**Background**

A group of public hospital laboratories is automating blood testing and will buy refrigerated swing-out centrifuges by tender. A robot loads each one from above, day and night. Staff step in only to clean it or clear a fault. About 300 machines a year are wanted. The maker is a sheet-metal and machining firm for laboratory equipment. Large hard tools don't pay at this volume, and its deburring drum takes only small parts.

**Goals**

- Spin 80 blood tubes per run, each up to 15 mm in diameter and 100 mm long with its cap. Twenty tubes weigh up to 0.35 kg.
- Run at 4,500 rpm, with at least 3,500 g at the tube bottoms, and reach full speed within 90 s.
- Hold the chamber at 4 °C at full speed in a room at 25 °C.
- Open or close the robot's way in within 6 s, with at least 140 x 140 mm clear.
- Stop each load within 1 mm of its taught place.
- Sustain six runs an hour. Rotating parts last 30,000 runs.

**Constraints**

- At most 620 mm wide, 780 mm deep and 730 mm high. The stand bears 190 kg.
- 230 V single phase, 1,900 W, through a lead with an IEC 60320 C19 connector.
- The robot's gripper takes an upright 12 mm post with a groove 8 mm in diameter and 4 mm wide, whose upper edge lies 8 mm below the post's top. Its controller speaks RS232 through a nine-pole D-sub.
- IEC 61010-2-020 applies, including containment of a burst rotor.
- Whatever closes the robot's way in presses with at most 75 N.
- The lid opens by hand with at most 50 N at its grip. Samples can be recovered without power.
- Surfaces that staff reach withstand spills and disinfectant.

**Design reasoning**

**Eighty tubes on one circle**

At 4,500 rpm the rotor turns at 471 rad/s, so 3,500 g needs a radius of at least 3,500 x 9.81 / 471² = 155 mm. How I divide the tubes settles the rest. Two buckets of forty would halve the robot's exchanges, but a 7 x 6 grid at 19 mm pitch is 129 mm long before it has walls, and each bucket pulls about twice as hard. I take four buckets of twenty. The tube bottoms then turn at 194 mm, which gives 471² x 0.194 / 9.81 = 4,390 g.

I estimate a loaded bucket at 1.75 kg with its centre at 172 mm, so it pulls with 1.75 x 0.172 x 471² = 67 kN. Two trunnions of 22 mm share that. With 33.5 kN acting 8 mm from the fork's face, bending there is 33,500 x 8 / 1,045 = 256 MPa. I allow 300, since the load can sit a little further out. Hardened 420 stainless carries this; twice the load would leave little for fatigue. The trunnions have no step where they bend, and sit 23 mm deep in tines of 26.

The rotor is 420 stainless too, 40 mm thick. Its blank would be 320 mm square and weigh 32 kg for a part of about 7, so it is investment cast with stock, then milled all over and ground. Buckets are milled from 7075, with a 16 mm floor and grooves open downward, so they lift off for washing. Each holds an acetal adapter with the robot's post. The post's groove starts 44 mm above the pivot, and a 100 mm tube ends at 41, so the gripper closes above the caps.

**What stands between a burst and the room**

The width follows from the axis outward. A swung bucket reaches 218 mm, the bowl's wall stands at 230, coil and foam end at 255, a steel ring runs from 256 to 262, and the skin is at 277. That makes 554 mm.

Rotor and buckets have an inertia of about 0.35 kg m², so they store 0.5 x 0.35 x 471² = 39 kJ. The ring is 6 mm S355 steel, rolled and welded to the motor deck. The 114 mm band that faces the buckets holds 1.11 million mm³ of steel; at 355 MPa and 15 % stretch it absorbs 59 kJ. Mild steel of the same size and weight yields at 235 MPa and would absorb 39 kJ, which leaves nothing over. Both sums assume even stretching, so only a burst test can settle it. The whole ring weighs 19 kg, and doubling it would use most of what the stand has left.

**A way in that stays out of the robot's path**

Driving the whole lid would be simplest, but at 80 degrees it stands some 1.24 m high, right where the robot works. A hinged flap has the same fault in small. I slide a hatch forward inside the lid instead. It travels 210 mm and bares a port of 160 x 156 mm.

The hatch must also be armour when shut. Its plate is 5 mm stainless, and two steel rails lap it by 12 mm a side, on studs through the 3 mm liner. Acetal guides below them carry the sliding. A 22-tooth pinion of module 1 at 40 rpm gives 46 mm/s, so the stroke takes 4.6 s, and a little more because reed switches slow it onto its stops. The gear motor's 1.2 N m makes 109 N at the rack, against an estimated drag of 20 N. The driver limits closing to 45 N, and the leading edge is hollow rubber. Opening may use 150 N, to break ice. A spring bolt locks the shut hatch and needs power to let go.

A second gear motor of the same type turns the lid lock through a 44-tooth wheel. Its two hooks end in a round dwell that no pull can turn back. Without power, a hex key through the left side turns the pinion half a turn and frees the lid.

The lid weighs about 21 kg, or 65 N m at the hinge. Two 220 N gas springs act 97 mm from the hinge when it is shut and give at least 43 N m. The hand supplies at most (65 - 43) / 0.635 = 35 N. Fully open, the springs hold the lid up, and it takes about 30 N to start it down.

**A warm motor under a cold bowl**

A belt drive would put the motor off to one side in the base, which the cooling unit and electrics fill, and its stretch would spoil indexing. I drive directly: 3.2 N m x 471 = 1.5 kW. Run-up is 0.35 x 471 / 3.2 = 52 s without air drag, and I expect about 70 s with it. An encoder of 1,024 lines gives 4,096 steps, each 0.21 mm at the bucket's pivot.

The shaft runs in two 6205 bearings 159 mm apart, with the rotor 104 mm above the upper one. A shaking force of 300 N becomes 495 N there. The lower bearing still has the harder life: it takes 195 N across, about 180 N of weight and 200 N from the preload spring, which together count as some 760 N. With a 14 kN rating it lasts (14,000 / 760)³ million turns, over 20,000 hours, and 30,000 runs at six an hour take 5,000. The motor hangs in an 8 mm plate on three rubber mounts. Compressor and electrics fill the space below, so it comes out upward: the plate reaches 128 mm from the axis and the bowl's floor is open to 131. The refrigerant circuit stays closed. A rubber boot seals the hole.

Stopping puts 39 kJ into a brake resistor, or 65 W on average at six runs an hour. It is rated 200 W and uses the 6 mm base as its heat sink.

The bowl is spun from 1.2 mm stainless, with nearly seven turns of 8 mm copper tube round it. At speed the inverter draws 3.3 A, or 760 VA, and I reckon 600 W of that heats the chamber's air. The expansion valve is sized for 0.7 kW, which is a thin margin. Cooling waits during run-up: the inverter's 7.3 A and the compressor and fan's 4 A together would overload the 2,000 VA transformer.

**Sheet, few tools, and hands that must reach in**

At 300 a year the frame is three laser-cut decks on eight identical bent posts. Panels are 1.5 mm sheet. They don't fit the drum, so their edges are brushed. The fascia is vacuum formed in ABS, which needs only a cheap form and 4 degrees of draft. Two small parts earn injection moulds: the hatch surround, and a handle bracket that serves both sides when turned over. Gaskets and boot are pressed in EPDM. The motor's stator and cage, compressor, inverter, gear motors and sensors are bought.

The motor lead is shielded, as it runs only about 20 mm from the encoder's. Ten cores reach the lid through a gland in the motor deck and one in the liner near the hinge, with a hanging loop between them that pays out as it opens. The lid switch and hook sensor feed one channel of the inverter's safe stop, and a coded lid sensor feeds the other.

Assembly runs upward: base, lower posts, electrics and cooling unit; motor deck with ring; bowl and coil, brazed and charged; motor, top deck and housing; boot, rotor and buckets; fascia and grille; lid; sides and rear panel. For service, two screws free the grille to clean the condenser, and the rear panel comes off past the hinges.

**Where it stands against the brief**

- Tubes, speed and g: met by layout, with 80 tubes and 4,390 g at 4,500 rpm. A spin test must confirm it.
- Run-up: about 70 s expected, and a few more with the inverter's current limit, to be tested.
- 4 °C: to be tested; the margin is thin. The condenser must shed 600 W from the chamber and 550 from the compressor, 1,150 of its 1,200 W before any heat through the walls. That heat must be worked out, and the condenser grow if it passes 50 W.
- Way in: 160 x 156 mm is met. The time is to be tested: 4.6 s, plus the slowing onto the stops.
- Closing force: set to 45 N, to be tested.
- Stopping within 1 mm: missed at worst. The bucket can slide 0.5 mm along its pivot, the adapter 0.3 mm in its pocket, and an encoder step is 0.21 mm: 1.01 mm before the motor sways on its mounts. Both plays must shrink, and the sway be worked out and tested.
- Six runs an hour: to be tested. The brake resistor sees 65 W of its 200, but the motor's heating is open and must be worked out over a whole run.
- 30,000 runs: to be tested. The mouths of the trunnion seats limit the rotor, at an estimated 55,000. The buckets' grooves see up to 250 MPa, and their life in anodised 7075 has to be worked out before release. At 144 runs a day the 30,000 are used up in seven months, so the controller counts them and then refuses to start until rotor and buckets are renewed and the count is reset.
- Size: met, 554 x 697 x 654 mm of 620 x 780 x 730.
- Mass: met, about 165 kg of 190.
- 1,900 W: to be tested. At the end of run-up the inverter would take 8.1 A; with the power supply's 0.3 A that makes 1,930 VA behind the transformer, and the transformer's own losses come on top. I therefore limit the inverter to 7.3 A: 7.6 A in all makes 1,750 VA and leaves 150 W for the transformer's losses, which have to be measured. At speed it is 7.6 A, or 1,750 VA, as well.
- Mains lead, robot's post and host port: met, with a C20 inlet, a 12 mm post whose 8 mm groove is 4 wide and 8 down, and a nine-pole D-sub.
- IEC 61010-2-020: to be tested, burst included.
- Lid force: met, 35 N shut and 30 N open, of 50.
- Recovery without power: met, by hex key, once the sight window shows the rotor at rest.
- Spills and disinfectant: to be tested on foil, paint and seals, and on the rotor's 420 and the buckets' anodised 7075, which chlorine can pit; the buyer must name the disinfectants.

One more trade-off remains. The compressor's copper lines are looped to stay soft, and I estimate that they ring near 85 Hz. That lies between the rotor's 75 Hz and twice the compressor's 48, so it needs measuring on the first machine, and the loops must change if it lies too close to either.

Run counter and current limit have no shape in the model below. The counter guards against a burst, so it must be in the controller's software before the machine is released; the current limit is set in the inverter on the first machine.

design.py (build123d, millimetres) builds the pieces and their assembly, and ends with product, the parts list, where each made piece names the folder of its shop programs. Its other words: bodies: what moves as one, the first standing still; joins: how the copies of a body hold; joints: a tree, each at 0 in the pose drawn; stops: copies that meet at the end of a range; loops: pins that close a linkage; couples: gears, screws, belts and cables; followers: pushed along until they touch; cables: drawn only; order: each copy with the way it comes from, and how far; show: about six seconds of the product at work; bends: pressed aside as the other moves; yearly: how many are made in a year; spec: the ratings, loads, sizes and flows of such a product; drives: what moves each axis; tools: tool points with their payload. Part 1 of 5:

FILE: design.py
"""Refrigerated swing-out centrifuge with a powered hatch for robot loading."""

from functools import cache
from math import acos, atan2, copysign, cos, degrees, hypot, pi, radians, sin, tan

from build123d import *


# Housing. y = 0 is the front of the steel, z = 0 the floor.
WIDTH, DEPTH, HEIGHT = 554, 590, 654
SKIN = 1.5
EDGE_BREAK, BRUSH_REACH = 0.3, 25  # sheet too large to tumble is brushed, but for edges as short as a bend's relief
UNDERSIDE, SEAM, TOP = 30, 289, 590
HALF, BACK = WIDTH / 2, DEPTH - SKIN
FRONT_RETURN, SEAM_GAP, SHOULDER_R = 22, 0.6, 3.5
REAR_RETURN, SILL, LEDGE = 42, 25, 12
AXIS_Y = 288

# Ventilation slots: columns, rows and the lowest row
SLOT, SLOT_PITCH = (60, 4), (67, 10)
GRILLE_SLOTS, GRILLE_LOW = (7, 18), 60
SIDE_SLOTS, SIDE_LOW, SIDE_SLOTS_Y = (5, 16), 80, 388
VENT_SLOTS, VENT_LOW, VENT_Y = (2, 5), 516, 122
REAR_SLOTS, REAR_LOW = (7, 13), 150
GRILLE_TOP, SILL_HALF = SEAM + 4, 235

# Frame: three decks on eight posts
BASE_T, DECK_T, ROOF_T, POST_T = 6, 5, 3, 2.5
DECK_HALF, DECK_FRONT, DECK_REAR = 270, 4, 584
BASE_TOP = UNDERSIDE + SKIN + BASE_T
ROOF_LOW = TOP - SKIN - ROOF_T
POST_H = (ROOF_LOW - BASE_TOP - DECK_T) / 2
DECK_LOW = BASE_TOP + POST_H
DECK_TOP = DECK_LOW + DECK_T
POST_X, POST_W, POST_LEG, POST_HOLE, POST_PITCH, POST_END = 262, 56, 30, 18, 26, 34
POST_YS = (SKIN + POST_W / 2, BACK - SKIN - POST_W / 2)
POST_SPOTS = [(s * (POST_X - POST_HOLE), y + k * POST_PITCH / 2) for s in (-1, 1) for y in POST_YS for k in (-1, 1)]
PANEL_ZS = [foot + z for foot in (BASE_TOP, DECK_TOP) for z in (POST_END, POST_H - POST_END)]
SIDE_SCREW_X, SIDE_SCREW_YS, SILL_XS, SILL_HOLE = 263, (60, 294, 528), (-180, 180), 14
FOOT_SPOTS = [(s * 225, y) for s in (-1, 1) for y in (120, 530)]
OPEN_THREADS = (4, 5, 6)  # their mouths lie bare under the base, and are countersunk
APRON_HALF, APRON_H = 202, 42
GUARD_R, GUARD_T, GUARD_TOP = 256, 6, 565
MOTOR_HOLE, CABLE_HOLE = 180, 24
DECK_PORTS = {"lock": (-205, 95), "switches": (180, 62), "sensors": (-113, 353)}

# Fascia: a slab, a wedge whose ends are the cheeks, and the console between them
FASCIA_H, FASCIA_WALL, FASCIA_DRAFT, FASCIA_GAP = TOP - SEAM, 3, 4, 0.3
SLAB, SLAB_FOOT_R, SLAB_H = 20, 8, 240
SLAB_CORNER, SLAB_RS = (30, 10), (90, 10)  # its face sweeps round to each side
SLOPE, UNDERCUT, CHEEK_TOP, CHEEK_FOOT, NOSE_R, CHEEK_R, WEDGE_BLEND = 42, 57, 11, 146, 24, 6, 4
CONSOLE_STEP, CONSOLE_HALVES, CONSOLE_RS = 12, (216, 228), (14, 6)
LUG_X, LUG_W, LUG_SCREW_Y, LUG_H, PEG, PEG_BORE, PEG_Y = 197, 20, 18, 9, (5, 14), 4.95, 12

# Control panel, in its own plane: x to the right, y up the slope, z outward
PANEL, PANEL_T, PANEL_DOWN, PANEL_RIM, FOIL_T = (300, 84), 2, 55, 3, 0.5
DISPLAY, DISPLAY_AT = (195, 13), (-30, 7)
PANE, PANE_GAP = (201, 19), 0.3  # the foil laps it all round
KEY_SIZES, KEY_PROUD = [(22, 13)] * 6 + [(25, 15)] * 3, 1
KEY_SPOTS = [(-113 + 33 * k, -22) for k in range(6)] + [(126, 22 * k) for k in (-1, 0, 1)]
KNOB_AT, KNOB_D, KNOB_H, KNOB_GAP = (92, 0), 28, 16, 1
FLUTES, FLUTE_D, FLUTE_DEEP = 36, 4, 0.3
KNOB_BORE, KNOB_SCREW_Z = (6.1, 12.5), 6
PANEL_WINDOW, PANEL_BOARD, PANEL_BOARD_DOWN, MAT_T = (282, 66), (278, 63), 10, 1.5
PANEL_STUDS = [(x, y) for x in (-120, 120) for y in (-37.5, 37.5)]
PANEL_POSTS = [(x, y) for x in (-134, -30.5, 105) for y in (-27, 27)]
RIBBON_AT, LCD_HEADER_AT = (30, -9), (-100, 19)
BOARD_T = 1.6

# Lid
LID_DEPTH, LID_SKIRT, LINER_LOW, LINER_T = 578, 605, 597, 3
LINER_TOP, LID_INSIDE = LINER_LOW + LINER_T, HEIGHT - SKIN
LINER_R, LINER_RIM, LINER_BACK, LINER_GAP = 4, 15, 50, 0.5
RIB_T, RIB_X, RIB_LEG, RIB_TAB, RIB_HOLE, RIB_PITCH = 3, 266, 24, 36, 15, 230
OPENING, OPENING_R, OPENING_Y, SURROUND_LIP = 200, 30, 426, 2
WINDOW_D, WINDOW_FLANGE = 30, 38
PORT, WIPER_GAP, WIPER_FOOT, WIPER_H, WIPER_LIP, WIPER_LEAN = (160, 156), 3, (7, 1), 4, 1, 2
SURROUND_STUDS = [(s * 109, OPENING_Y + k * 60) for s in (-1, 1) for k in (-1, 1)]
STUD_TAB = (9, 32)
SURROUND_WALL, SURROUND_FLANGE, SURROUND_RIM, MOULD_DRAFT = 3.2, 3, 10, 1
SURROUND_ROOT_R, BRACKET_ROOT_R, CORNER_POCKET_RS = 1.5, 1.4, (1.2, 1)  # inside corners of the mouldings
PAD_R, PAD_T, LINING_T = 228, 12, 1.5
HANDLE_Z, BAR_D, BAR_WALL, BAR_OUT, BAR_END, BAR_SOCKET = 621, 18, 2, 46, 210, 14
BRACKET_BASE, BRACKET_NOSE, BRACKET_H, BRACKET_R, BRACKET_WALL = (222, 267), 238, 26.4, 12, 2.8
HANDLE_SCREW_XS, BAR_CHAMFER = (239, 253), 1
HARNESS_AT, GLAND, LID_PLUG, LID_PLUG_AT, LID_PLUG_PITCH = (150, 552), 12, (44, 12, 15), (30, 563), (53, 0)
LID_BUFFER, LID_BUFFER_AT = (20, LINER_LOW - TOP), (215, 66)

# Hatch, as it stands open
HATCH_STROKE, HATCH_HALF, HATCH_L, HATCH_T = 210, 130, 214, 5
KEEPER_Y, KEEPER_T, KEEPER_H, KEEPER_SLOT, KEEPER_SLOT_Z = OPENING_Y + OPENING / 2, 2, 43, (186, 4), 631
EDGE_PROUD, EDGE_PLUG, EDGE_WALL = 8, 8, 1.5
HATCH_FRONT, HATCH_LOW = KEEPER_Y - EDGE_PROUD - HATCH_STROKE - HATCH_L, LINER_TOP + WIPER_GAP
HATCH_TOP = HATCH_LOW + HATCH_T
HOOD_HALF, HOOD_SET, CORE_T = 97, 3, 25
GUIDE_X, GUIDE_OUT, GUIDE_END, GUIDE_BORE, GUIDE_PLAY, HATCH_LEAD = 120, 148, 530, 7, 0.4, 1.5
GUIDE_H = 2 * WIPER_GAP + HATCH_T + GUIDE_PLAY
RAIL_X, RAIL_T, RAIL_STUD, RAIL_STUD_X, RAIL_STUD_YS = 118, 5, (6, 30), 139, (110, 254, 356, 408, 460, 512)
RAIL_TOP = LINER_TOP + GUIDE_H + RAIL_T
NOTCH_X, NOTCH_L, NOTCH_R = 134.5, 76, 5  # in guides and rails, for the drive on one side and the bolt on the other
HATCH_MAGNET, HATCH_MAGNET_AT = (10, 10), (-110, 136)
REED_X, REED_REACH, REED_SLOT = -127, 26, 10  # the magnet trips a reed switch so far ahead of its middle; a slot sets it
BOLT_D, BOLT_STROKE, BOLT_PLAY, BOLT_NOSE, BOLT_CASE, BOLT_PITCH, BOLT_FOOT = 8, 12, 0.5, (14, 37), (30, 70), (50, 42), 3
BOLT_TIP, BOLT_CLEAR = 1.8, 1.7  # drawn in, the tip stands out of the nose and clear of the hood
BOLT_X, BOLT_Y, BOLT_Z = -HOOD_HALF - BOLT_CLEAR - BOLT_TIP, HATCH_FRONT + HATCH_STROKE + HOOD_SET - BOLT_PLAY - BOLT_D / 2, 626
KEEPER_SPOTS = [(x, KEEPER_Y + 20) for x in (-70, 70)]
STOP_Y, STOP_W, BUFFER = HATCH_FRONT - 1, 60, (12, 4)
STOP_SPOTS = [(x, STOP_Y - 20) for x in (-18, 18)]
MODULE, PINION_TEETH, WHEEL_TEETH, GEAR_W, BACKLASH = 1, 22, 44, 10, 0.1
PINION_HUB, WHEEL_HUB, RELEASE_KEY = (16, 12), (22, 12), (5, 5.5)
RACK_X, RACK_H, RACK_TAP, RACK_TEETH, PINION_Y = 106, 12, 6, 76, 305
RACK_L = RACK_TEETH * pi * MODULE
RACK_FRONT = PINION_Y + 3.5 * pi * MODULE - RACK_L
RACK_SCREW_YS = (HATCH_FRONT + 17, HATCH_FRONT + HATCH_L / 2, HATCH_FRONT + HATCH_L - 17)
PINION_Z = HATCH_TOP + GUIDE_PLAY + RACK_H - MODULE + PINION_TEETH * MODULE / 2
ANGLE_T, DRIVE_X = 3, 135
DRIVE_SPOTS = [(DRIVE_X + 20, PINION_Y + s * 25) for s in (-1, 1)]
GEARMOTOR, GEARMOTOR_SHAFT, GEARMOTOR_PILOT, GEARMOTOR_FLAT = (36, 75), (8, 24), 16, 3.5
GEARMOTOR_HOLES = [(x, y) for x in (-10, 10) for y in (-10, 10)]

# Hinges and gas springs
HINGE_X, HINGE_Y, HINGE_Z, HINGE_W, KNUCKLE_W, KNUCKLE_R, HINGE_PIN, HINGE_BORE = 170, BACK, 603, 60, 30, 6, 6, 6.1
LEAF_T, LEAF_L, LEAF_PITCH, FIXED_LEAF_HOLE, LID_LEAF_HOLE, LID_LEAF_L, LEAF_GAP = 6, 47, 40, 36, 28, 38, 1
LID_OPEN, LEAF_SHOULDER = 80, 3
SPRING_X, SPRING_YS, SPRING_EYE, EYE_W, EYE_D, EYE_PLAY = 240, (470, 489), 24, 8, 8, 0.5
SPRING_RESERVE, PIVOT_COLLAR, PIVOT_THREAD = 10, 2.5, 11  # the shut lid leaves so much of the stroke unused
CLIPS, CLIP_T = {5: 11, 6: 12}, 0.7  # DIN 6799: groove and outside
PIVOT_GROOVE, HINGE_GROOVE = PIVOT_COLLAR + EYE_W + 2 * EYE_PLAY, HINGE_W + 0.5
SPRING_T, SPRING_FOOT, SPRING_HOLE, SPRING_PITCH = 4, (30, 36), 19, 22
SPRING_FACE = SPRING_X + EYE_W / 2 + EYE_PLAY + PIVOT_COLLAR + SPRING_T
SPRING_SLOT, SPRING_SLOT_AT = (48, 72), (238, 497)
SPRING_LOW, SPRING_HIGH = (SPRING_YS[0], DECK_TOP + SPRING_EYE), (SPRING_YS[1], LINER_LOW - SPRING_EYE)
SPRING_SHUT = hypot(SPRING_HIGH[0] - SPRING_LOW[0], SPRING_HIGH[1] - SPRING_LOW[1])
_eye = Vector(0, *SPRING_HIGH).rotate(Axis.X, -LID_OPEN) - Vector(0, HINGE_Y, HINGE_Z).rotate(Axis.X, -LID_OPEN)
SPRING_STROKE = (_eye + Vector(0, HINGE_Y, HINGE_Z) - Vector(0, *SPRING_LOW)).length - SPRING_SHUT

# Lid lock
LOCK_Y, LOCK_Z, LOCK_SHAFT, LOCK_SQUARE, LOCK_TURN = 16, 540, 12, 8, 90
LOCK_FACE, HOOK_X, HOOK_T, HOOK_RS, HOOK_HUB = 155, 157, 6, (30, 40), 11
HOOK_BACK, HOOK_THROAT, HOOK_DWELL, HOOK_TIP, HOOK_RISE = 35, 78, 112, 144, 4.5  # degrees from the rear when it is locked; the ramp's rise
HOOK_RELIEF = 4
FLAG_R, FLAG_ANGLES, HOOK_SENSOR_AT, LOCK_STOP_D = 23, (200, 228), (LOCK_Y - 14, LOCK_Z - 12), 8.5
LOCK_MOTOR_Z = LOCK_Z - (PINION_TEETH + WHEEL_TEETH) * MODULE / 2
WHEEL_X = -(HOOK_X + HOOK_T + WHEEL_HUB[1] + GEAR_W)
LOCK_ENDS = (WHEEL_X + 0.5, HOOK_X + HOOK_T - 0.5)
LOCK_FOOT_YS, LOCK_BOLT_X, LOCK_BOLT_YS = (24, 62), LOCK_FACE - 20, (33, 53)
BUSH, BUSH_FLANGE = (14, 6), (20, 1.5)
STRIKER_X, STRIKER_W, STRIKER_BAR, STRIKER_WINDOW, STRIKER_SLOT = HOOK_X + HOOK_T / 2, 29, 8, (9, 12), (35, 12)
STRIKER_LOW = LOCK_Z + HOOK_RS[0] - STRIKER_BAR
STRIKER_SPOTS = [(k * 6.5, 20) for k in (-1, 1)]
SWITCH, SWITCH_HOLES, SWITCH_Y, RELEASE_D = (27.8, 16, 10.3), [(11.1, -5.15), (-11.1, 5.15)], 42, 9
LEVER, LEVER_PIVOT, LEVER_SWING = (46, 0.5, 5), (-2, 11), [-9.7, 13.3]
SWITCH_Z = STRIKER_LOW - LEVER_PIVOT[1] - LEVER[1] / 2
LID_SENSOR, LID_SENSOR_AT, LID_SENSOR_GAP, LID_MAGNET = (18, 36), (-180, 75), 6, (23, 9)

BOWL_R, BOWL_T, BOWL_FLOOR, BOWL_CORNER, BOWL_BEND, BOWL_FLANGE, BOWL_HOLE = 230, 1.2, 380, 30, 5, 250, 131
RIM_HOLE, GASKET_R, GASKET_SQUEEZE, SEAT_SQUEEZE = 237, 248, 1.4, 0.5
GASKET_T, GASKET_KNEE, GASKET_SKIRT = 2, 14, 24
CUSHION, CUSHION_SQUEEZE = 10, 2.8
BOWL_TOP = ROOF_LOW - CUSHION + CUSHION_SQUEEZE
COIL_D, COIL_WALL, COIL_LOW, COIL_PITCH, COIL_BEND, COIL_END, TAIL_END = 8, 0.8, 425, 19, 24, 235, 168
COIL_SWEEPS, COIL_KINK, COIL_RUNS, COUPLING = (1160, 1308), 20, (40, 64), (9.4, 13)
COIL_R = BOWL_R + BOWL_T + COIL_D / 2 + 0.04
FOAM_R, FOAM_IN, FOAM_SKIRT, FOAM_LOW, FOAM_HOLE = 255, 239.6, 222, 358, BOWL_HOLE + 3
COLLAR_BORE, COLLAR_LOW, COLLAR_RECESS, LAGGING = 84, 360, (156, 379), (28, 32)
PROBE_R, PROBE_ANGLE, PROBE_D, PROBE_H = 188, 150, 8, 12

# Motor
MOUNT_R, MOUNT, MOUNT_STUD, MOUNT_ANGLES, PLATE_T, PLATE_R, LOBE_R = 110, (40, 25), 23, (90, 210, 330), 8, 104, 18
PLATE_LOW = DECK_TOP + MOUNT[1]
STATOR_D, STATOR_L, STATOR_BORE, AIR_GAP, WINDING = 135, 70, 75, 0.35, (118, 26)
SHIELD_D, SHIELD_FLANGE, REGISTER, SHIELD_WEB, SHIELD_H, BOSS_D = 170, 10, 4, (36, 42), 64, 76
BARREL_OUT, BARREL_BORE, BARREL_CORED, SEAT_FLOOR, SHAFT_HOLE, LIP_RELIEF = 67, (62.5, 30), 60, 57, 27, (44, 1.5)
TIE_R, TIE_ANGLES, VENT_R, VENT_D, BOSS_HOLE_R, BOSS_ANGLES = 76, (45, 135, 225, 315), 50, 14, 32, (90, 210, 330)
UPPER_JOINT = PLATE_LOW - SHIELD_FLANGE
STATOR_LOW = UPPER_JOINT + REGISTER - STATOR_L
LOWER_JOINT = STATOR_LOW + REGISTER
MOTOR_TOP, MOTOR_LOW = UPPER_JOINT + SHIELD_H, LOWER_JOINT - SHIELD_H
BEARING, PRELOAD_GAP = (25, 52, 15), 2  # 6205
BEARING_ZS = (LOWER_JOINT - SEAT_FLOOR, UPPER_JOINT + SEAT_FLOOR - PRELOAD_GAP - BEARING[2])
CAGE_BORE, CAGE_RING, SHAFT_BODY, SHAFT_COLLAR, ENCODER_BORE, ENCODER_H = 32, 10, 30, 36, 12, 24
ENCODER_SHAFT, ENCODER_SCREW_Z = ENCODER_BORE - 0.02, 17
SHAFT_LOW, SHAFT_TOP, NUT_THREAD, NUT_DEPTH = MOTOR_LOW - ENCODER_H + 2, 516, 12, 21
CONE_LOW, CONE_L, CONE_D, TAPER, DOG_Z, DOG = 436, 60, 23, 0.1, 430, (6, 32)
CAP_H, CAP_FLANGE, CAP_ROOM, CAP_ROOF, CAP_LEAD, READER, SEAL_PLATE_T = 23.5, (84, 2.5), 54, 2, (150, 5, 5), (53, 28), 1.5
BOOT_BORE, BOOT_GROOVE = 70, (73, 6)  # its collar is stretched into a groove of the sensor cap
IMBALANCE_AT, IMBALANCE_PITCH, CUTOUT, MOTOR_EARTH_AT = (-88, 0), (0, 26), (9, 16), (-46, 80)

# Four-place rotor; the tube bottoms turn on a radius of 194
PIVOT_R, PIVOT_Z, TUBE_R, ROTOR_T = 135, 480, 194, 40
ROTOR_LOW, ROTOR_TOP = PIVOT_Z - ROTOR_T / 2, PIVOT_Z + ROTOR_T / 2
FORK_IN, FORK_OUT, FORK_TIP, ARM_HOLE = 70, 96, 160, (127, 10)
ARM_CORNERS = [(37, 22, 16), (81, FORK_IN, 20), (FORK_TIP, FORK_IN, 6), (FORK_TIP, FORK_OUT, 12), (116, FORK_OUT, 20)]
TRUNNION, TRUNNION_SEAT, TRUNNION_STUB, TRUNNION_CROWN, DRILL_POINT = (22, 15), 23, 16, 0.06, 118
PRESS, SHRINK, RING_PRESS = 0.03, 0.06, 0.08  # trunnions; hub and cage; code ring
HUB_LOW, HUB_D, HUB_COLLAR, HUB_LEAD, HUB_SLOT = 424, 38, 46, 4, (6.1, 10)
CODE_RING, MAGNET_R, MAGNET_ANGLES, MAGNET = (60, 8), 24.5, (0, 60, 180, 240), (6, 6)
HUB_CAP, HUB_SCREW_R, NUT_COLLAR, NUT_BODY, NUT_HEX = (42, 7), 15.5, (22, 3), (18, 32), (13, 12)
ADAPTER_AF, ADAPTER_R, ADAPTER_FLOOR, ADAPTER_LEAD, LIGHTENING = 100, 12, 3, 5, (8, 38)
TUBE_BORE, TUBE_PITCH, TUBE_LEAD, TUBE_POINT = (15.1, 43), 19, 0.8, 140
TUBE_SPOTS = [(i * TUBE_PITCH, j * TUBE_PITCH) for i in range(-2, 3) for j in range(-2, 3) if 0 < abs(i) + abs(j) < 4]
LIGHTENING_SPOTS = [((i + 0.5) * TUBE_PITCH, (j + 0.5) * TUBE_PITCH) for i in range(-2, 2) for j in range(-2, 2)]
ADAPTER_H = ADAPTER_FLOOR + TUBE_BORE[1]
POCKET_FLOOR = PIVOT_R - TUBE_R - ADAPTER_FLOOR
BUCKET_AF, BUCKET_LOW, BUCKET_RIM, BUCKET_CHAMFER, BUCKET_PLAY, POCKET_R = 114, POCKET_FLOOR - 16, -14, 12, 0.6, 5
EAR_R, EAR_X, EAR_RIB, EAR_FOOT, EAR_FOOT_R, EAR_BLEND, HORN, HORN_LEAD = 36, FORK_IN - 1, 26, 56, 10, 9, (18, 12), 4
GROOVE_W, GROOVE_X, GROOVE_R = TRUNNION[0] + 0.15, FORK_IN - TRUNNION[1] - 0.5, 3
GRIP, GRIP_THREAD, GRIP_GROOVE = (12, 72), (8, 19), (8, 4, 8)

# Cooling unit
CONDENSER_HALF, CONDENSER_YS, CONDENSER_ZS, HEADER_X = 215, (14, 66), (40, 270), 223
CONDENSER_SPOTS = [(s * 200, 76) for s in (-1, 1)]
STUB_END, SOCKET, BRAZE_GAP, GAS_Z, SWITCH_STUB_Z, SERVICE_Z, LIQUID_Z = 110, 10, 0.1, 250, 200, 135, 70
SHROUD_Y, SHROUD_T, SHROUD_SPOTS = 96, 1.5, [(s * 150, 110) for s in (-1, 1)]
FAN_Z, FAN, FAN_BORE, FAN_PITCH = 155, (225, 80), 200, 170
COMPRESSOR_AT, COMPRESSOR_FEET, COMPRESSOR_SLEEVE, COMPRESSOR_STUB_Y = (135, 460), (120, 196), 24, 340
SUCTION_AT, DISCHARGE_AT, PROCESS_STUB_X, DRIER_L, VALVE_LOW, VALVE_TURN = (0, 190), (30, 130), 95, 100, 180, 40
SUCTION_LOOP, DISCHARGE_LOOP = (445, 282), (130, 295, 165)  # how far back and how high; the turns, from below
ACCUMULATOR, ACCUMULATOR_PITCH, ACCUMULATOR_STUD, ACCUMULATOR_LAGGING = (50, 124), 32, 18, 6
BULB, BULB_LOW, BULB_OFF = (10, 50), 240, 8

# Electrics on the base: middle, and the pitch of their screws
TRANSFORMER_AT, TRANSFORMER_PITCH = (-127, 455), (122, 118)
INVERTER_AT, INVERTER_PITCH = (-190, 250), (70, 194)
SUPPLY_AT, SUPPLY_PITCH = (3, 485), (0, 142)
TERMINALS_AT, TERMINALS_PITCH = (0, 375), (84, 0)
RELAY_AT, RELAY_PITCH = (140, 215), (0, 48)
RESISTOR_AT, RESISTOR_PITCH, RESISTOR, RESISTOR_EARTH = (-238, 440), (0, 153), (60, 141, 30), (-12, -50)
EARTH_SPOTS, BLADE = [(-110, 550), (-118, 312), (-246, 325)], (24, 0, 3)  # for the mains, the motor and the brake resistor
CONTROL_AT, CONTROL_BOARD, CONTROL_UP = (0, 280), (170, 120), 14
CONTROL_POSTS = [(x, y) for x in (-80, 80) for y in (-55, 55)] + [(18, 42), (-5, -55)]
CONTROL_TOP, COVER, COVER_UP = BASE_TOP - BASE_T + CONTROL_UP + BOARD_T, (190, 140), 70
SOCKET_Z, INLET_X, INLET, INLET_PITCH, KEY_X, KEY_D = 105, -40, (66, 34), 78, 35, 19
HOST_X, HOST, HOST_PITCH, JACK_D, JACK_HOLE, JACK_H = 85, (20.5, 11.4), 25, 2.85, 3.2, 4.8
# Plugs of the control board: place on the board
PLUGS = {"supply": (-62, 52), "host": (-39, 52), "key": (-19, 52), "lid": (4, 52), "cooling": (26, 52), "pressure": (44, 52), "resistor": (62, 52),
         "inverter": (-77, 25), "winding": (-77, -18), "lid sensor": (-77, -36), "reader": (77, 28), "imbalance": (77, 8), "probe": (77, -10),
         "lock": (-60, -52), "lid switch": (-42, -52), "hook": (-24, -52), "panel": (20, -51)}

CLEARANCE = {3: 3.4, 4: 4.5, 5: 5.5, 6: 6.6, 8: 9}
PITCH = {3: 0.5, 4: 0.7, 5: 0.8, 6: 1, 8: 1.25, 10: 1.5, 12: 1.75, 18: 2.5}
STANDOFF_HOLE, CLINCH_HOLE = 4.2, {4: 5.4, 5: 6.4}
EAST, WEST, REAR, FRONT, UP, DOWN = (1, 0, 0), (-1, 0, 0), (0, 1, 0), (0, -1, 0), (0, 0, 1), (0, 0, -1)
STANDING = (Align.CENTER, Align.CENTER, Align.MIN)
CUT = Mode.SUBTRACT


# Features that many pieces share

def block(xs, ys, zs, mode=Mode.ADD):
    """A box between two values on each axis."""
    with Locations((min(xs), min(ys), min(zs))):
        Box(*(abs(b - a) for a, b in (xs, ys, zs)), align=Align.MIN, mode=mode)


def about(half, middle=0):
    return middle - half, middle + half


def rods(starts, way, d, length, mode=Mode.ADD):
    with Locations(*[Plane(start, z_dir=way) for start in starts]):
        Cylinder(d / 2, length, align=STANDING, mode=mode)


def holes(starts, way, d, depth):
    rods(starts, way, d, depth, CUT)


def tapped(starts, way, d, depth):
    """Blind threads, with the tap drill's hole three pitches deeper."""
    holes(starts, way, d, depth)
    holes(starts, way, d - PITCH[d], depth + 3 * PITCH[d])


def countersunk(starts, way, d, depth):
    """Holes for ISO 10642 screws."""
    holes(starts, way, CLEARANCE[d], depth)
    with Locations(*[Plane(start, z_dir=way) for start in starts]):
        Cone(1.12 * d, d / 2, 0.62 * d, align=STANDING, mode=CUT)


def level(spots, z):
    return [(x, y, z) for x, y in spots]


def circle(r, angles, middle=(0, 0)):
    return [(middle[0] + r * cos(radians(a)), middle[1] + r * sin(radians(a))) for a in angles]


def corners(middle, pitch):
    """The screws of a unit: four, or two if one pitch is nought."""
    return sorted({(middle[0] + i * pitch[0] / 2, middle[1] + j * pitch[1] / 2) for i in (-1, 1) for j in (-1, 1)})


def outline(points, plane=Plane.XY):
    """A sketch through points (u, v), or (u, v, radius) where a corner is rounded."""
    with BuildSketch(plane) as sketch:
        with BuildLine():
            Polyline(*[p[:2] for p in points], close=True)
        make_face()
        for p in points:
            if len(p) > 2:
                fillet(sketch.vertices().sort_by_distance((p[0], p[1], 0))[0], p[2])
    return sketch.sketch


def turned(points, mode=Mode.ADD):
    """Revolves a section of (radius, z) about the z axis."""
    revolve(outline(points, Plane.XZ), Axis.Z, mode=mode)


def windows(plane, spots, size, r, depth):
    with BuildSketch(plane) as sketch, Locations(*spots):
        RectangleRounded(*size, r)
    extrude(sketch.sketch, depth, dir=plane.z_dir, mode=CUT)


def slots(outside, inward, middle, lowest, count, edge):
    """A field of ventilation slots, their edges broken on the panel's outside."""
    with BuildSketch(outside) as sketch, Locations((middle, lowest + (count[1] - 1) * SLOT_PITCH[1] / 2)), GridLocations(*SLOT_PITCH, *count):
        SlotOverall(*SLOT)
    extrude(sketch.sketch, SKIN, dir=inward, mode=CUT)
    if edge:
        chamfer(edges(Select.LAST).filter_by(GeomType.CIRCLE).filter_by(lambda e: outside.contains(e.arc_center)), edge)


def flange(corner, out, up, length, height, t, r=None, leg=None):
    """A square bend and its leg. corner: the middle of the outer mould line; out: along the sheet toward it; up: along the leg."""
    outer = (r or t) + t
    plane = Plane(corner, x_dir=out, z_dir=Vector(out).cross(Vector(up)))
    with BuildSketch(plane) as bend, Locations((-outer, outer)):
        Circle(outer)
        Circle(outer - t, mode=CUT)
        Rectangle(outer, outer, align=(Align.MIN, Align.MAX), mode=Mode.INTERSECT)
    extrude(bend.sketch, length / 2, both=True)
    if height > outer:
        extrude(outline([(-t, outer), (0, outer), (0, height), (-t, height)], plane), (leg or length) / 2, both=True)


def creases(part):
    """The edges at which two faces meet at an angle."""
    normals = {}
    for face in part.faces():
        for edge in face.edges():
            normals.setdefault(edge, []).append(face.normal_at(edge @ 0.5))
    return [edge for edge, pair in normals.items() if pair[0].get_angle(pair[-1]) > 10]


def break_edges(sheet, edge, reach=BRUSH_REACH):
    """Breaks the outline and the windows of a sheet piece on both faces; with edge = 0 they stay as cut."""
    if edge:
        chamfer([e for e in creases(sheet.part) if e.length > reach and not e.is_closed], edge)


def hexagon(z, across, high, mode=Mode.ADD):
    with BuildSketch(Plane.XY.offset(z)) as sketch:
        RegularPolygon(across / 2, 6, major_radius=False)
    extrude(sketch.sketch, high, mode=mode)


def octagon(across, r, z):
    return outline([(*p, r) if r else p for p in circle(across / 2 / cos(pi / 8), [22.5 + 45 * k for k in range(8)])], Plane.XY.offset(z))


def gear(teeth):
    """Involute teeth of 20 degrees, one of them on +x."""
    pitch = teeth * MODULE / 2
    base, root, tip = pitch * cos(radians(20)), pitch - 1.25 * MODULE, pitch + MODULE
    involute = lambda r: tan(acos(min(base / r, 1))) - acos(min(base / r, 1))
    half = lambda r: degrees((pi * MODULE / 2 - BACKLASH) / (2 * pitch) + involute(pitch) - involute(r))
    radii = (root, pitch - 0.2 * MODULE, tip)
    with BuildSketch() as sketch:
        with BuildLine():
            for k in range(teeth):
                a = 360 * k / teeth
                rising, falling = ([circle(r, [a + s * half(r)])[0] for r in radii] for s in (-1, 1))
                ThreePointArc(*rising)
                Line(rising[2], falling[2])
                ThreePointArc(*falling)
                Line(falling[0], circle(root, [a + 360 / teeth - half(root)])[0])
        make_face()
    return sketch.sketch


def pipe(points, d, wall, r):
    """A tube bent through its corner points."""
    with BuildPart() as tube:
        with BuildLine() as path:
            FilletPolyline(*points, radius=r) if len(points) > 2 else Line(*points)
        with BuildSketch(Plane(points[0], z_dir=Vector(points[1]) - Vector(points[0]))):
            Circle(d / 2)
            Circle(d / 2 - wall, mode=CUT)
        sweep(path=path.wire())
    return tube.part


def seat(point, z=UP, x=None):
    """Where a copy stands: its origin, its z axis and, if it matters, its x axis."""
    return Plane(point, x_dir=x, z_dir=z).location


# Frame

def make_base(edge=EDGE_BREAK):
    with BuildPart() as base:
        block(about(DECK_HALF), (DECK_FRONT, DECK_REAR), (0, BASE_T))
        fillet(base.edges().filter_by(Axis.Z), 4)
        break_edges(base, edge)
        sills = [(x, y) for x in SILL_XS for y in (SILL_HOLE, DEPTH - SILL_HOLE)] + [(s * SIDE_SCREW_X, y) for s in (-1, 1) for y in SIDE_SCREW_YS]
        threads = {10: FOOT_SPOTS, 6: corners(COMPRESSOR_AT, COMPRESSOR_FEET) + corners(TRANSFORMER_AT, TRANSFORMER_PITCH),
                   5: POST_SPOTS + EARTH_SPOTS, 4: sills + UNIT_SPOTS + CONDENSER_SPOTS + SHROUD_SPOTS}
        for d, spots in threads.items():
            holes(level(spots, 0), UP, d, BASE_T)
        holes(level(CONTROL_SPOTS, 0), UP, STANDOFF_HOLE, BASE_T)
        holes(level([ACCUMULATOR_AT], 0), UP, CLEARANCE[8], BASE_T)
        if edge:
            chamfer([e for e in base.edges().group_by(Axis.Z)[0] if e.is_closed and round(2 * e.radius, 2) in OPEN_THREADS], edge)
    return base.part


def make_post():
    """A channel with closed ends: clinch nuts on top and in its sides, clear holes below."""
    bend = 2 * POST_T
    with BuildPart() as post:
        block((0, POST_T), about(POST_W / 2 - bend), (bend, POST_H - bend))
        for s in (-1, 1):
            flange((0, s * POST_W / 2, POST_H / 2), (0, s, 0), EAST, POST_H - 2 * bend, POST_LEG, POST_T)
            flange((0, 0, POST_H / 2 * (1 + s)), (0, 0, s), EAST, POST_W - 2 * bend, POST_LEG, POST_T)
        ends = corners((POST_HOLE, 0), (0, POST_PITCH))
        holes(level(ends, 0), UP, CLEARANCE[5], POST_T)
        holes(level(ends, POST_H), DOWN, CLINCH_HOLE[5], POST_T)
        holes([(POST_HOLE, -POST_W / 2, z) for z in (POST_END, POST_H - POST_END)], REAR, CLINCH_HOLE[4], POST_W)
        holes([(0, LOCK_Y - POST_YS[0], LOCK_MOTOR_Z - DECK_TOP)], EAST, RELEASE_D, POST_T)  # lets the release key through
    return post.part


def make_motor_deck():
    with BuildPart() as deck:
        block(about(DECK_HALF), (DECK_FRONT, DECK_REAR), (0, DECK_T))
        fillet(deck.edges().filter_by(Axis.Z), 4)
        holes([(0, AXIS_Y, 0)], UP, MOTOR_HOLE, DECK_T)
        holes(level(MOUNT_SPOTS, 0), UP, CLEARANCE[8], DECK_T)
        holes(level(POST_SPOTS + PEG_SPOTS, 0), UP, CLEARANCE[5], DECK_T)
        holes(level(spring_spots(0), 0), UP, CLEARANCE[4], DECK_T)
        holes(level([HARNESS_AT], 0), UP, GLAND, DECK_T)
        holes(level(DECK_PORTS.values(), 0), UP, CABLE_HOLE, DECK_T)
        holes([(x, AXIS_Y + y, 0) for x, y in (COIL_OUTLET, COIL_INLET)], UP, 13, DECK_T)
    return deck.part


def make_guard_ring():
    """Rolled plate with a welded seam; it holds a burst rotor in."""
    with BuildPart() as ring:
        with BuildSketch():
            Circle(GUARD_R + GUARD_T)
            Circle(GUARD_R, mode=CUT)
        extrude(amount=GUARD_TOP - DECK_TOP)
    return ring.part


def roof_openings(z, depth):
    """What passes both the top deck and the housing on it."""
    plane = Plane.XY.offset(z)
    holes([(0, AXIS_Y, z)], UP, 2 * RIM_HOLE, depth)
    holes(level(POST_SPOTS, z), UP, CLEARANCE[5], depth)
    holes(level([HARNESS_AT], z), UP, CABLE_HOLE, depth)
    holes([(s * LUG_X, LUG_SCREW_Y, z) for s in (-1, 1)], UP, CLEARANCE[4], depth)
    windows(plane, [(s * STRIKER_X, LOCK_Y) for s in (-1, 1)], STRIKER_SLOT, 3, depth)
    windows(plane, [(s * SPRING_SLOT_AT[0], SPRING_SLOT_AT[1]) for s in (-1, 1)], SPRING_SLOT, 4, depth)


def make_top_deck():
    bend = ROOF_T + LINER_R
    with BuildPart() as deck:
        block(about(DECK_HALF), (DECK_FRONT, BACK - bend), (0, ROOF_T))
        fillet(deck.edges().filter_by(Axis.Z), 4)
        flange((0, BACK, ROOF_T), REAR, DOWN, 2 * APRON_HALF, APRON_H, ROOF_T, LINER_R)
        roof_openings(0, ROOF_T)
        holes(level(LOCK_BOLTS, 0), UP, CLEARANCE[5], ROOF_T)
        holes(level([LID_SENSOR_AT], 0), UP, LID_SENSOR[0], ROOF_T)
        holes([(x, BACK, HINGE_Z - FIXED_LEAF_HOLE - ROOF_LOW) for x in LEAF_XS], FRONT, CLINCH_HOLE[5], ROOF_T)
    return deck.part


# Panels

def side_panel(s, edge):
    """A lower side, s = 1 for the right one; its origin is the front edge of the underside."""
    bend, high = 2 * SKIN, SEAM - UNDERSIDE
    inward = (-s, 0, 0)
    with BuildPart() as side:
        block((0, -s * SKIN), (bend, BACK - bend), (bend, high - bend))
        flange((0, 0, high / 2), FRONT, inward, high - 2 * bend, FRONT_RETURN, SKIN)
        flange((0, BACK, high / 2), REAR, inward, high - 2 * bend, REAR_RETURN, SKIN)
        flange((0, BACK / 2, 0), DOWN, inward, BACK - 2 * bend, SILL, SKIN)
        flange((0, BACK / 2, high), UP, inward, BACK - 2 * bend, LEDGE, SKIN)
        break_edges(side, edge)
        holes([(s * (SIDE_SCREW_X - HALF), y, 0) for y in SIDE_SCREW_YS], UP, CLEARANCE[4], SKIN)
        holes([(s * (PANEL_SCREW_X - HALF), BACK, z - UNDERSIDE) for z in PANEL_ZS[:2]], FRONT, CLEARANCE[4], SKIN)
        slots(Plane.YZ, inward, SIDE_SLOTS_Y, SIDE_LOW - UNDERSIDE, SIDE_SLOTS, edge)
    return side.part


def make_right_side(edge=EDGE_BREAK):
    return side_panel(1, edge)


def make_left_side(edge=EDGE_BREAK):
    return side_panel(-1, edge)


def make_grille(edge=EDGE_BREAK):
    """Its top is tucked behind the fascia; two screws from below free it, to clean the condenser."""
    bend = 2 * SKIN
    with BuildPart() as grille:
        block(about(HALF - FRONT_RETURN - 1), (0, SKIN), (bend, GRILLE_TOP - UNDERSIDE))
        flange((0, 0, 0), DOWN, REAR, 2 * SILL_HALF, SILL, SKIN)
        break_edges(grille, edge, 20)  # the ends of its sill too
        holes([(x, SILL_HOLE, 0) for x in SILL_XS], UP, CLEARANCE[4], SKIN)
        slots(Plane.XZ, REAR, 0, GRILLE_LOW - UNDERSIDE, GRILLE_SLOTS, edge)
    return grille.part


def make_rear_panel(edge=EDGE_BREAK):
    """Carries the mains inlet, the key switch and the host port"""
    bend, face = 2 * SKIN, Plane.XZ
    up = lambda spots: [(x, 0, z - UNDERSIDE) for x, z in spots]
    with BuildPart() as panel:
        block(about(HALF - bend), (-SKIN, 0), (bend, TOP - 2 - UNDERSIDE))
        flange((0, 0, 0), DOWN, FRONT, 2 * SILL_HALF, SILL, SKIN)
        holes([(x, -SILL_HOLE, 0) for x in SILL_XS], UP, CLEARANCE[4], SKIN)
        holes(up((s * PANEL_SCREW_X, z) for s in (-1, 1) for z in PANEL_ZS), FRONT, CLEARANCE[4], SKIN)
        for s in (-1, 1):  # it comes off past the hinges
            block(about(HINGE_W / 2 + LEAF_GAP, s * HINGE_X), (-SKIN, 0), (HINGE_Z - LEAF_L - LEAF_GAP - UNDERSIDE, TOP), CUT)
        break_edges(panel, edge)
        holes(up([(KEY_X, SOCKET_Z)]), FRONT, KEY_D + 0.2, SKIN)
        holes(up((x, SOCKET_Z) for x in SOCKET_SCREW_XS), FRONT, CLEARANCE[3], SKIN)
        windows(face, [(INLET_X, SOCKET_Z - UNDERSIDE)], INLET, 1, SKIN)  # IEC 60320 C20 module
        for long, high in (HOST, (HOST_PITCH + JACK_HOLE, JACK_HOLE)):  # D-sub DE-9, mounted from behind
            block(about(long / 2, HOST_X), (-SKIN, 0), about(high / 2, SOCKET_Z - UNDERSIDE), CUT)
        slots(face, FRONT, 0, REAR_LOW - UNDERSIDE, REAR_SLOTS, edge)
    return panel.part


def make_housing(edge=EDGE_BREAK):
    """Top and upper sides in one piece; its origin is the middle of the top's front edge."""
    bend, shoulder, low = 2 * SKIN, SHOULDER_R + SKIN, SEAM + SEAM_GAP - TOP
    with BuildPart() as housing:
        block(about(HALF - shoulder), (0, BACK), (-SKIN, 0))
        for s in (-1, 1):
            flange((s * HALF, BACK / 2, 0), (s, 0, 0), DOWN, BACK - 2 * bend, -low, SKIN, SHOULDER_R)
            flange((s * HALF, 0, (low - shoulder - 1) / 2), FRONT, (-s, 0, 0), -low - shoulder - 1, FRONT_RETURN, SKIN)
            flange((s * HALF, BACK, (low - shoulder - 1) / 2), REAR, (-s, 0, 0), -low - shoulder - 1, REAR_RETURN, SKIN)
        roof_openings(-SKIN, SKIN)
        break_edges(housing, edge)
        holes(level(LOCK_BOLTS, 0), DOWN, 11, SKIN)
        holes(level([LID_SENSOR_AT], 0), DOWN, LID_SENSOR[0] + 1, SKIN)
        holes([(s * PANEL_SCREW_X, BACK, z - TOP) for s in (-1, 1) for z in PANEL_ZS[2:]], FRONT, CLEARANCE[4], SKIN)
        holes([(-HALF, LOCK_Y, LOCK_MOTOR_Z - TOP)], EAST, RELEASE_D, SKIN)  # for the release key
        for s in (-1, 1):
            slots(Plane.YZ.offset(s * HALF), (-s, 0, 0), VENT_Y, VENT_LOW - TOP, VENT_SLOTS, edge)
    return housing.part


# Fascia and control panel

def slope_top(lift):
    """y where the slope, lifted off the cheeks by so much, reaches the top of the housing."""
    return -CHEEK_TOP - lift / cos(radians(SLOPE))


def wedge(lift, x):
    """The section of cheek or console at x."""
    a, b = tan(radians(SLOPE)), tan(radians(UNDERCUT))
    top, foot = slope_top(lift), CHEEK_FOOT - lift / sin(radians(UNDERCUT))
    nose = (a * FASCIA_H - top - SLAB + b * foot) / (a + b)
    behind = 40
    return outline([(behind, FASCIA_H + (behind - top) / a), (top - a * (FASCIA_H - nose), nose, NOSE_R + lift), (behind, foot - (SLAB + behind) / b)], Plane.YZ.offset(x))


def drafted(wall, high, deep):
    rim = wall / cos(radians(FASCIA_DRAFT))
    with BuildPart() as box:
        block(about(HALF - rim), (-deep, 0), (rim, high - rim))
        draft(box.faces().filter_by(Axis.Y, reverse=True), Plane.XZ, FASCIA_DRAFT)
    return box.part


@cache
def fascia_body(wall):
    """The fascia as a solid, or with a wall the room inside it."""
    less = wall * tan(atan2(CONSOLE_STEP, CONSOLE_HALVES[1] - CONSOLE_HALVES[0]) / 2)
    rows = [(CONSOLE_HALVES[0] - less, CONSOLE_STEP - wall), (CONSOLE_HALVES[1] - less, -wall), (WIDTH, -wall)]
    with BuildPart() as bulge:
        loft([wedge(lift, -x) for x, lift in rows[::-1]] + [wedge(lift, x) for x, lift in rows], ruled=True)
        for (x, _), r in zip(rows, (CONSOLE_RS[0] - wall, CONSOLE_RS[1] + wall)):
            fillet([e for e in bulge.edges() if all(abs(abs(v.X) - x) < 0.01 for v in e.vertices()) and e.center().Y < 39], r)
        add(drafted(wall, FASCIA_H, 130), mode=Mode.INTERSECT)
        rims = [f for f in bulge.faces() if abs(f.normal_at().X) > 0.99 or f.normal_at().Z > 0.99]
        fillet(list(dict.fromkeys(e for f in rims for e in f.edges() if e.center().Y < -0.01)), CHEEK_R - wall)
    with BuildPart() as body:
        add(drafted(wall, SLAB_H, SLAB - wall))
        front, (wide, deep), slant = body.faces().sort_by(Axis.Y)[0], SLAB_CORNER, atan2(*SLAB_CORNER[::-1])
        share = 1 - wall * (sin(slant) + cos(slant) - 1) / (deep * cos(slant))
        chamfer([e for e in front.edges() if abs(e.center().X) > 1], wide * share, deep * share, reference=front)
        for y, r in zip((wall - SLAB, wall - SLAB + deep * share), SLAB_RS):
            fillet([e for e in body.edges() if abs(e.center().Y - y) < 0.2 and abs(e.center().X) > 1 and e.length > SLAB_H / 2], r - wall)
        fillet([e for e in body.faces().sort_by(Axis.Z)[0].edges() if e.center().Y < -0.01], SLAB_FOOT_R - wall)
        add(bulge.part)
        fillet([e for e in body.edges() if abs(e.center().Z - CHEEK_FOOT) < 2 * CONSOLE_STEP and wall - SLAB - 0.01 < e.center().Y < -0.01], WEDGE_BLEND + wall)
    return body.part


def panel_plane(z=0):
    """The console's face, with its origin in the middle of the control panel; z is the fascia's lower edge."""
    down = Vector(0, -sin(radians(SLOPE)), -cos(radians(SLOPE)))
    return Plane(Vector(0, slope_top(CONSOLE_STEP), z + FASCIA_H) + down * PANEL_DOWN, x_dir=EAST, z_dir=down.cross(Vector(EAST)))


def make_fascia():
    inner = panel_plane().offset(-FASCIA_WALL - 1)
    with BuildPart() as fascia:
        add(fascia_body(0))
        add(fascia_body(FASCIA_WALL), mode=CUT)
        block(about(WIDTH), (-FASCIA_GAP, 0), (0, FASCIA_H), CUT)
        windows(inner, [(0, 0)], PANEL_WINDOW, 3.5, FASCIA_WALL + 2)
        holes([inner.from_local_coords(p) for p in PANEL_STUDS], inner.z_dir, CLEARANCE[3], FASCIA_WALL + 2)
    return fascia.part


def upper_lug_section():
    face = lambda z: slope_top(CONSOLE_STEP - FASCIA_WALL) - tan(radians(SLOPE)) * (TOP - ROOF_LOW - z) - LUG_SCREW_Y
    return outline([(10, 0), (-20, 0), (face(-5), -5), (face(-20), -20), (face(-20) + 8, -20), (-20, -13, 6), (10, -13)], Plane.YZ)


def make_upper_lug():
    """Bonded inside the console and screwed under the top deck; its origin is under the screw"""
    with BuildPart() as lug:
        extrude(upper_lug_section(), LUG_W / 2, both=True)
        holes([(0, 0, 0)], DOWN, 5, 13)
    return lug.part


def lower_lug_section():
    deep = SLAB - FASCIA_WALL
    return outline([(PEG_Y + 7, -LUG_H), (PEG_Y + 7, 0), (-2, 0, 8), (4 - deep, 11), (-deep, 11), (-deep, -LUG_H)], Plane.YZ)


def make_lower_lug():
    """Bonded inside the slab; its peg hooks up into the motor deck, so the two screws on top free the fascia"""
    with BuildPart() as lug:
        extrude(lower_lug_section(), LUG_W / 2, both=True)
        holes([(0, PEG_Y, 0)], DOWN, PEG_BORE, LUG_H)
    return lug.part


def key_outlines(gap=0):
    with BuildSketch() as keys:
        for spot, (long, high) in zip(KEY_SPOTS, KEY_SIZES):
            with Locations(spot):
                Ellipse(long / 2 + gap, high / 2 + gap)
    return keys.sketch


def panel_openings(depth, window):
    extrude(key_outlines(0.3), depth, mode=CUT)
    windows(Plane.XY, [DISPLAY_AT], window, 1, depth)
    holes(level([KNOB_AT], 0), UP, 7.5, depth)


def make_panel_plate(edge=EDGE_BREAK):
    with BuildPart() as plate:
        with BuildSketch():
            RectangleRounded(*PANEL, 3)
        extrude(amount=PANEL_T)
        break_edges(plate, edge)
        panel_openings(PANEL_T, [size + 2 * PANE_GAP for size in PANE])
        holes(level(PANEL_STUDS, 0), UP, 3, PANEL_T)
        holes(level(PANEL_POSTS, 0), UP, STANDOFF_HOLE, PANEL_T)
    return plate.part


def make_foil():
    with BuildPart() as foil:
        with BuildSketch():
            RectangleRounded(PANEL[0] - 2 * PANEL_RIM, PANEL[1] - 2 * PANEL_RIM, 1.5)
        extrude(amount=FOIL_T)
        panel_openings(FOIL_T, DISPLAY)
    return foil.part


def make_display_window():
    """Bonded under the foil all round, it keeps spills and disinfectant from the display."""
    with BuildPart() as window:
        with BuildSketch():
            RectangleRounded(*PANE, 1)
        extrude(amount=PANEL_T)
    return window.part

def make_key_mat():
    """Nine oval keys on one silicone sheet, each with a plunger over its switch."""
    left, right, low = KEY_SPOTS[0][0] - 14, KEY_SPOTS[-1][0] + 14, KEY_SPOTS[0][1] - 10
    with BuildPart() as mat:
        extrude(outline([(left, low, 3), (right, low, 3), (right, -low, 3), (right - 28, -low, 3), (right - 28, low + 20, 3), (left, low + 20, 3)]), MAT_T, dir=DOWN)
        extrude(key_outlines(), PANEL_T + FOIL_T + KEY_PROUD)
        rods(level(KEY_SPOTS, -MAT_T), DOWN, 4, PANEL_BOARD_DOWN - MAT_T - 5.2)
        holes(level([p for p in PANEL_POSTS if p[1] < 0 and p[0] > left], 0), DOWN, 4.6, MAT_T)
    return mat.part


def make_knob():
    with BuildPart() as knob:
        turned([(0, 0), (KNOB_D / 2, 0), (KNOB_D / 2, KNOB_H, 2), (0, KNOB_H)])
        holes(level(FLUTE_SPOTS, 0), UP, FLUTE_D, KNOB_H)
        holes([(0, 0, 0)], UP, *KNOB_BORE)
        holes([(0, 0, KNOB_SCREW_Z)], FRONT, 3, KNOB_D / 2)
    return knob.part


def bare_board(size, spots):
    with BuildPart() as board:
        with BuildSketch():
            RectangleRounded(*size, 2)
            with Locations(*spots):
                Circle(1.6, mode=CUT)
        extrude(amount=BOARD_T)
    return board.part


def make_panel_board():
    with BuildPart() as board:
        add(bare_board(PANEL_BOARD, PANEL_POSTS))
        holes(level(corners(KNOB_AT, (0, 11.2)), 0), UP, 2.6, BOARD_T)  # the encoder's lugs
    return board.part


def make_control_board():
    return bare_board(CONTROL_BOARD, CONTROL_POSTS)


def make_drip_cover():
    """Roofs the control board"""
    with BuildPart() as cover:
        with BuildSketch():
            RectangleRounded(*COVER, 8)
        extrude(amount=SKIN)
        holes(level(CONTROL_POSTS[:4], 0), UP, CLEARANCE[3], SKIN)
    return cover.part


def make_reader_board():
    """Hall switches that read the rotor's code ring"""
    with BuildPart() as board:
        turned([(READER[1] / 2, 0), (READER[0] / 2, 0), (READER[0] / 2, BOARD_T), (READER[1] / 2, BOARD_T)])
    return board.part


# Lid

def make_lid_shell(edge=EDGE_BREAK):
    """Its origin is the middle of the top's front edge."""
    bend, high = 2 * SKIN, HEIGHT - LID_SKIRT
    with BuildPart() as shell:
        block(about(HALF - bend), (bend, LID_DEPTH - bend), (-SKIN, 0))
        for s in (-1, 1):
            flange((0, LID_DEPTH / 2 * (1 + s), 0), (0, s, 0), DOWN, WIDTH - 2 * bend, high, SKIN, leg=WIDTH - 0.6)
            flange((s * HALF, LID_DEPTH / 2, 0), (s, 0, 0), DOWN, LID_DEPTH - 2 * bend, high, SKIN, leg=LID_DEPTH - bend - 0.8)
        lip = SURROUND_LIP + 0.2
        windows(Plane.XY.offset(-SKIN), [(0, OPENING_Y)], (OPENING + 2 * lip,) * 2, OPENING_R + lip, SKIN)
        holes([(0, AXIS_Y, 0)], DOWN, WINDOW_D + 0.2, SKIN)
        holes([(s * x, 0, HANDLE_Z - HEIGHT) for s in (-1, 1) for x in HANDLE_SCREW_XS], REAR, CLEARANCE[4], SKIN)
        for s in (-1, 1):  # it lifts off past the hinges
            block(about(HINGE_W / 2 + LEAF_GAP, s * HINGE_X), (LID_DEPTH - SKIN, LID_DEPTH), (-high, HINGE_Z + LID_LEAF_L + LEAF_GAP - HEIGHT), CUT)
        break_edges(shell, edge)
    return shell.part


def make_liner(edge=EDGE_BREAK):
    """The lid's armour and the hatch's chassis; its origin lies under the shell's."""
    bend, half, front, rear = LINER_T + LINER_R, HALF - SKIN - LINER_GAP, SKIN + LINER_GAP, LID_DEPTH - SKIN
    with BuildPart() as liner:
        block(about(half - bend), (front + bend, rear - bend), (0, LINER_T))
        flange((0, front, 0), FRONT, UP, 2 * (half - bend), LINER_RIM, LINER_T, LINER_R)
        flange((0, rear, 0), REAR, UP, 2 * (half - bend), LINER_BACK, LINER_T, LINER_R)
        for s in (-1, 1):
            flange((s * half, (front + rear) / 2, 0), (s, 0, 0), UP, rear - front - 2 * bend, LINER_RIM, LINER_T, LINER_R)
        windows(Plane.XY, [(0, AXIS_Y + PIVOT_R)], PORT, OPENING_R, LINER_T)
        holes([(0, AXIS_Y, 0)], UP, WINDOW_D + 0.2, LINER_T)
        holes(level(RIB_SPOTS + spring_spots(1), 0), UP, CLEARANCE[4], LINER_T)
        holes(level(KEEPER_SPOTS + STOP_SPOTS + DRIVE_SPOTS + BOLT_SPOTS + corners(LID_PLUG_AT, LID_PLUG_PITCH) + [LID_SENSOR_AT], 0), UP, 3, LINER_T)
        holes(level(RAIL_STUDS, 0), UP, RAIL_STUD[0], LINER_T)
        holes(level(STRIKER_BOLTS, 0), UP, CLINCH_HOLE[5], LINER_T)
        holes([(x, rear, HINGE_Z + LID_LEAF_HOLE - LINER_LOW) for x in LEAF_XS], FRONT, CLINCH_HOLE[5], LINER_T)
        holes(level([HARNESS_AT], 0), UP, GLAND, LINER_T)
        break_edges(liner, edge)
    return liner.part


def lid_rib(s):
    """A channel, spot welded under the shell, s = 1 for the right one. The liner is screwed to its foot, the handle to its tab"""
    bend, high, inward = RIB_T + LINER_R, LID_INSIDE - LINER_TOP, (-s, 0, 0)
    length, tab = LID_DEPTH - 2 * (2 * SKIN + bend), (LINER_RIM - LINER_T + 1, high - bend)
    with BuildPart() as rib:
        block((0, -s * RIB_T), (SKIN + bend, (LID_DEPTH + length) / 2), (bend, high - bend))
        for z, out in ((0, DOWN), (high, UP)):
            flange((0, LID_DEPTH / 2, z), out, inward, length, RIB_LEG, RIB_T, LINER_R)
        flange((0, SKIN, sum(tab) / 2), FRONT, inward, tab[1] - tab[0], RIB_TAB, RIB_T, LINER_R)
        holes([(-s * RIB_HOLE, LID_DEPTH / 2 + k * RIB_PITCH, 0) for k in (-1, 0, 1)], UP, CLINCH_HOLE[4], RIB_T)
        holes([(s * (x - RIB_X), SKIN, HANDLE_Z - LINER_TOP) for x in HANDLE_SCREW_XS], REAR, CLEARANCE[4], RIB_T)
    return rib.part


def make_left_rib():
    return lid_rib(-1)


def make_right_rib():
    return lid_rib(1)


def tapered(size, r, top, low, way, middle=(0, 0), mode=Mode.ADD):
    """A drafted prism that widens (way = 1) or narrows on its way down."""
    grow, ends = way * (top - low) * tan(radians(MOULD_DRAFT)), []
    for z, g in ((top, 0), (low, grow)):
        ends.append(outline([(middle[0] + i * (size[0] / 2 + g), middle[1] + j * (size[1] / 2 + g), *[r + g] * (r > 0)) for i, j in ((-1, -1), (1, -1), (1, 1), (-1, 1))], Plane.XY.offset(z)))
    loft(ends, ruled=True, mode=mode)


def tab_pockets(mode):
    for x, y in SURROUND_STUDS:
        block((x - copysign(STUD_TAB[0] / 2 + 0.5, x), copysign(OPENING, x)), about(STUD_TAB[1] / 2 + 0.5, y - OPENING_Y), (-SKIN - 1, -SKIN), mode)


def under_rim():
    """The room between the surround's skirts, which the hatch's hood runs through."""
    half, front, low = OPENING / 2, HATCH_TOP + CORE_T + 3 - HEIGHT, HATCH_LOW - HEIGHT
    skirt = [(z * tan(radians(MOULD_DRAFT)) - half, z) for z in (front, -SURROUND_RIM)]
    with BuildPart() as room:
        extrude(outline([(-OPENING, low), (-OPENING, front), *skirt, (OPENING, -SURROUND_RIM), (OPENING, low)], Plane.YZ), OPENING, both=True)
        tapered((OPENING, 3 * OPENING), 0, 0, low, 1, mode=Mode.INTERSECT)
        fillet([e for e in room.edges() if e.center().Z > low + 1 and abs(e.center().Y) < OPENING - 1], SURROUND_ROOT_R)
    return room.part


def corner_pocket():
    """Cores out a corner of the surround's rim from below."""
    floor, (tip_r, floor_r), ends = -SKIN - SURROUND_FLANGE, CORNER_POCKET_RS, []
    for z in (floor, -SURROUND_RIM - SURROUND_ROOT_R):
        grow = (floor - z) * tan(radians(MOULD_DRAFT))
        with BuildSketch(Plane.XY.offset(z)) as end, Locations((OPENING / 2 - OPENING_R,) * 2):
            Rectangle(OPENING_R + grow, OPENING_R + grow, align=Align.MIN)
            Circle(OPENING_R + SURROUND_LIP - grow, mode=CUT)
            fillet(end.vertices(), tip_r + grow)
        ends.append(end.sketch)
    with BuildPart() as pocket:
        loft(ends, ruled=True)
        fillet(pocket.faces().sort_by(Axis.Z)[-1].edges(), floor_r)
    return pocket.part


def make_surround():
    """Lines the hatch opening; its origin is the middle of the opening, in the lid's top."""
    wall, under = SURROUND_WALL, Plane.XY.offset(-SKIN)
    room, pocket = under_rim(), corner_pocket()
    with BuildPart() as surround:
        with BuildSketch(under):
            RectangleRounded(OPENING + 30, OPENING + 16, 8)
        extrude(amount=-SURROUND_FLANGE)
        tapered((OPENING + 2 * wall,) * 2, wall / 2, -SKIN, HATCH_TOP + 1 - HEIGHT, -1)
        fillet(surround.faces().filter_by(Axis.Z).sort_by(Axis.Z)[1].inner_wires()[0].edges(), SURROUND_ROOT_R)
        with BuildSketch():
            RectangleRounded(OPENING + 2 * SURROUND_LIP, OPENING + 2 * SURROUND_LIP, OPENING_R + SURROUND_LIP)
        extrude(amount=-SKIN)
        add(room, mode=CUT)
        tapered((OPENING, OPENING), OPENING_R, 0, -SURROUND_RIM - SURROUND_ROOT_R, 1, mode=CUT)
        with PolarLocations(0, 4):
            add(pocket, mode=CUT)
        holes([(x, y - OPENING_Y, -SKIN) for x, y in SURROUND_STUDS], DOWN, CLEARANCE[4], SURROUND_FLANGE)
        tab_pockets(CUT)
    return surround.part


def make_window():
    with BuildPart() as window:
        turned([(0, -SKIN), (WINDOW_FLANGE / 2, -SKIN), (WINDOW_FLANGE / 2, 0), (WINDOW_D / 2, 0), (WINDOW_D / 2, SKIN), (0, SKIN)])
    return window.part


def lid_disc(t):
    with BuildPart() as disc:
        rods([(0, 0, 0)], UP, 2 * PAD_R, t)
        windows(Plane.XY, [(0, PIVOT_R)], PORT, OPENING_R, t)
        holes([(0, 0, 0)], UP, WINDOW_FLANGE + 1, t)
    return disc.part
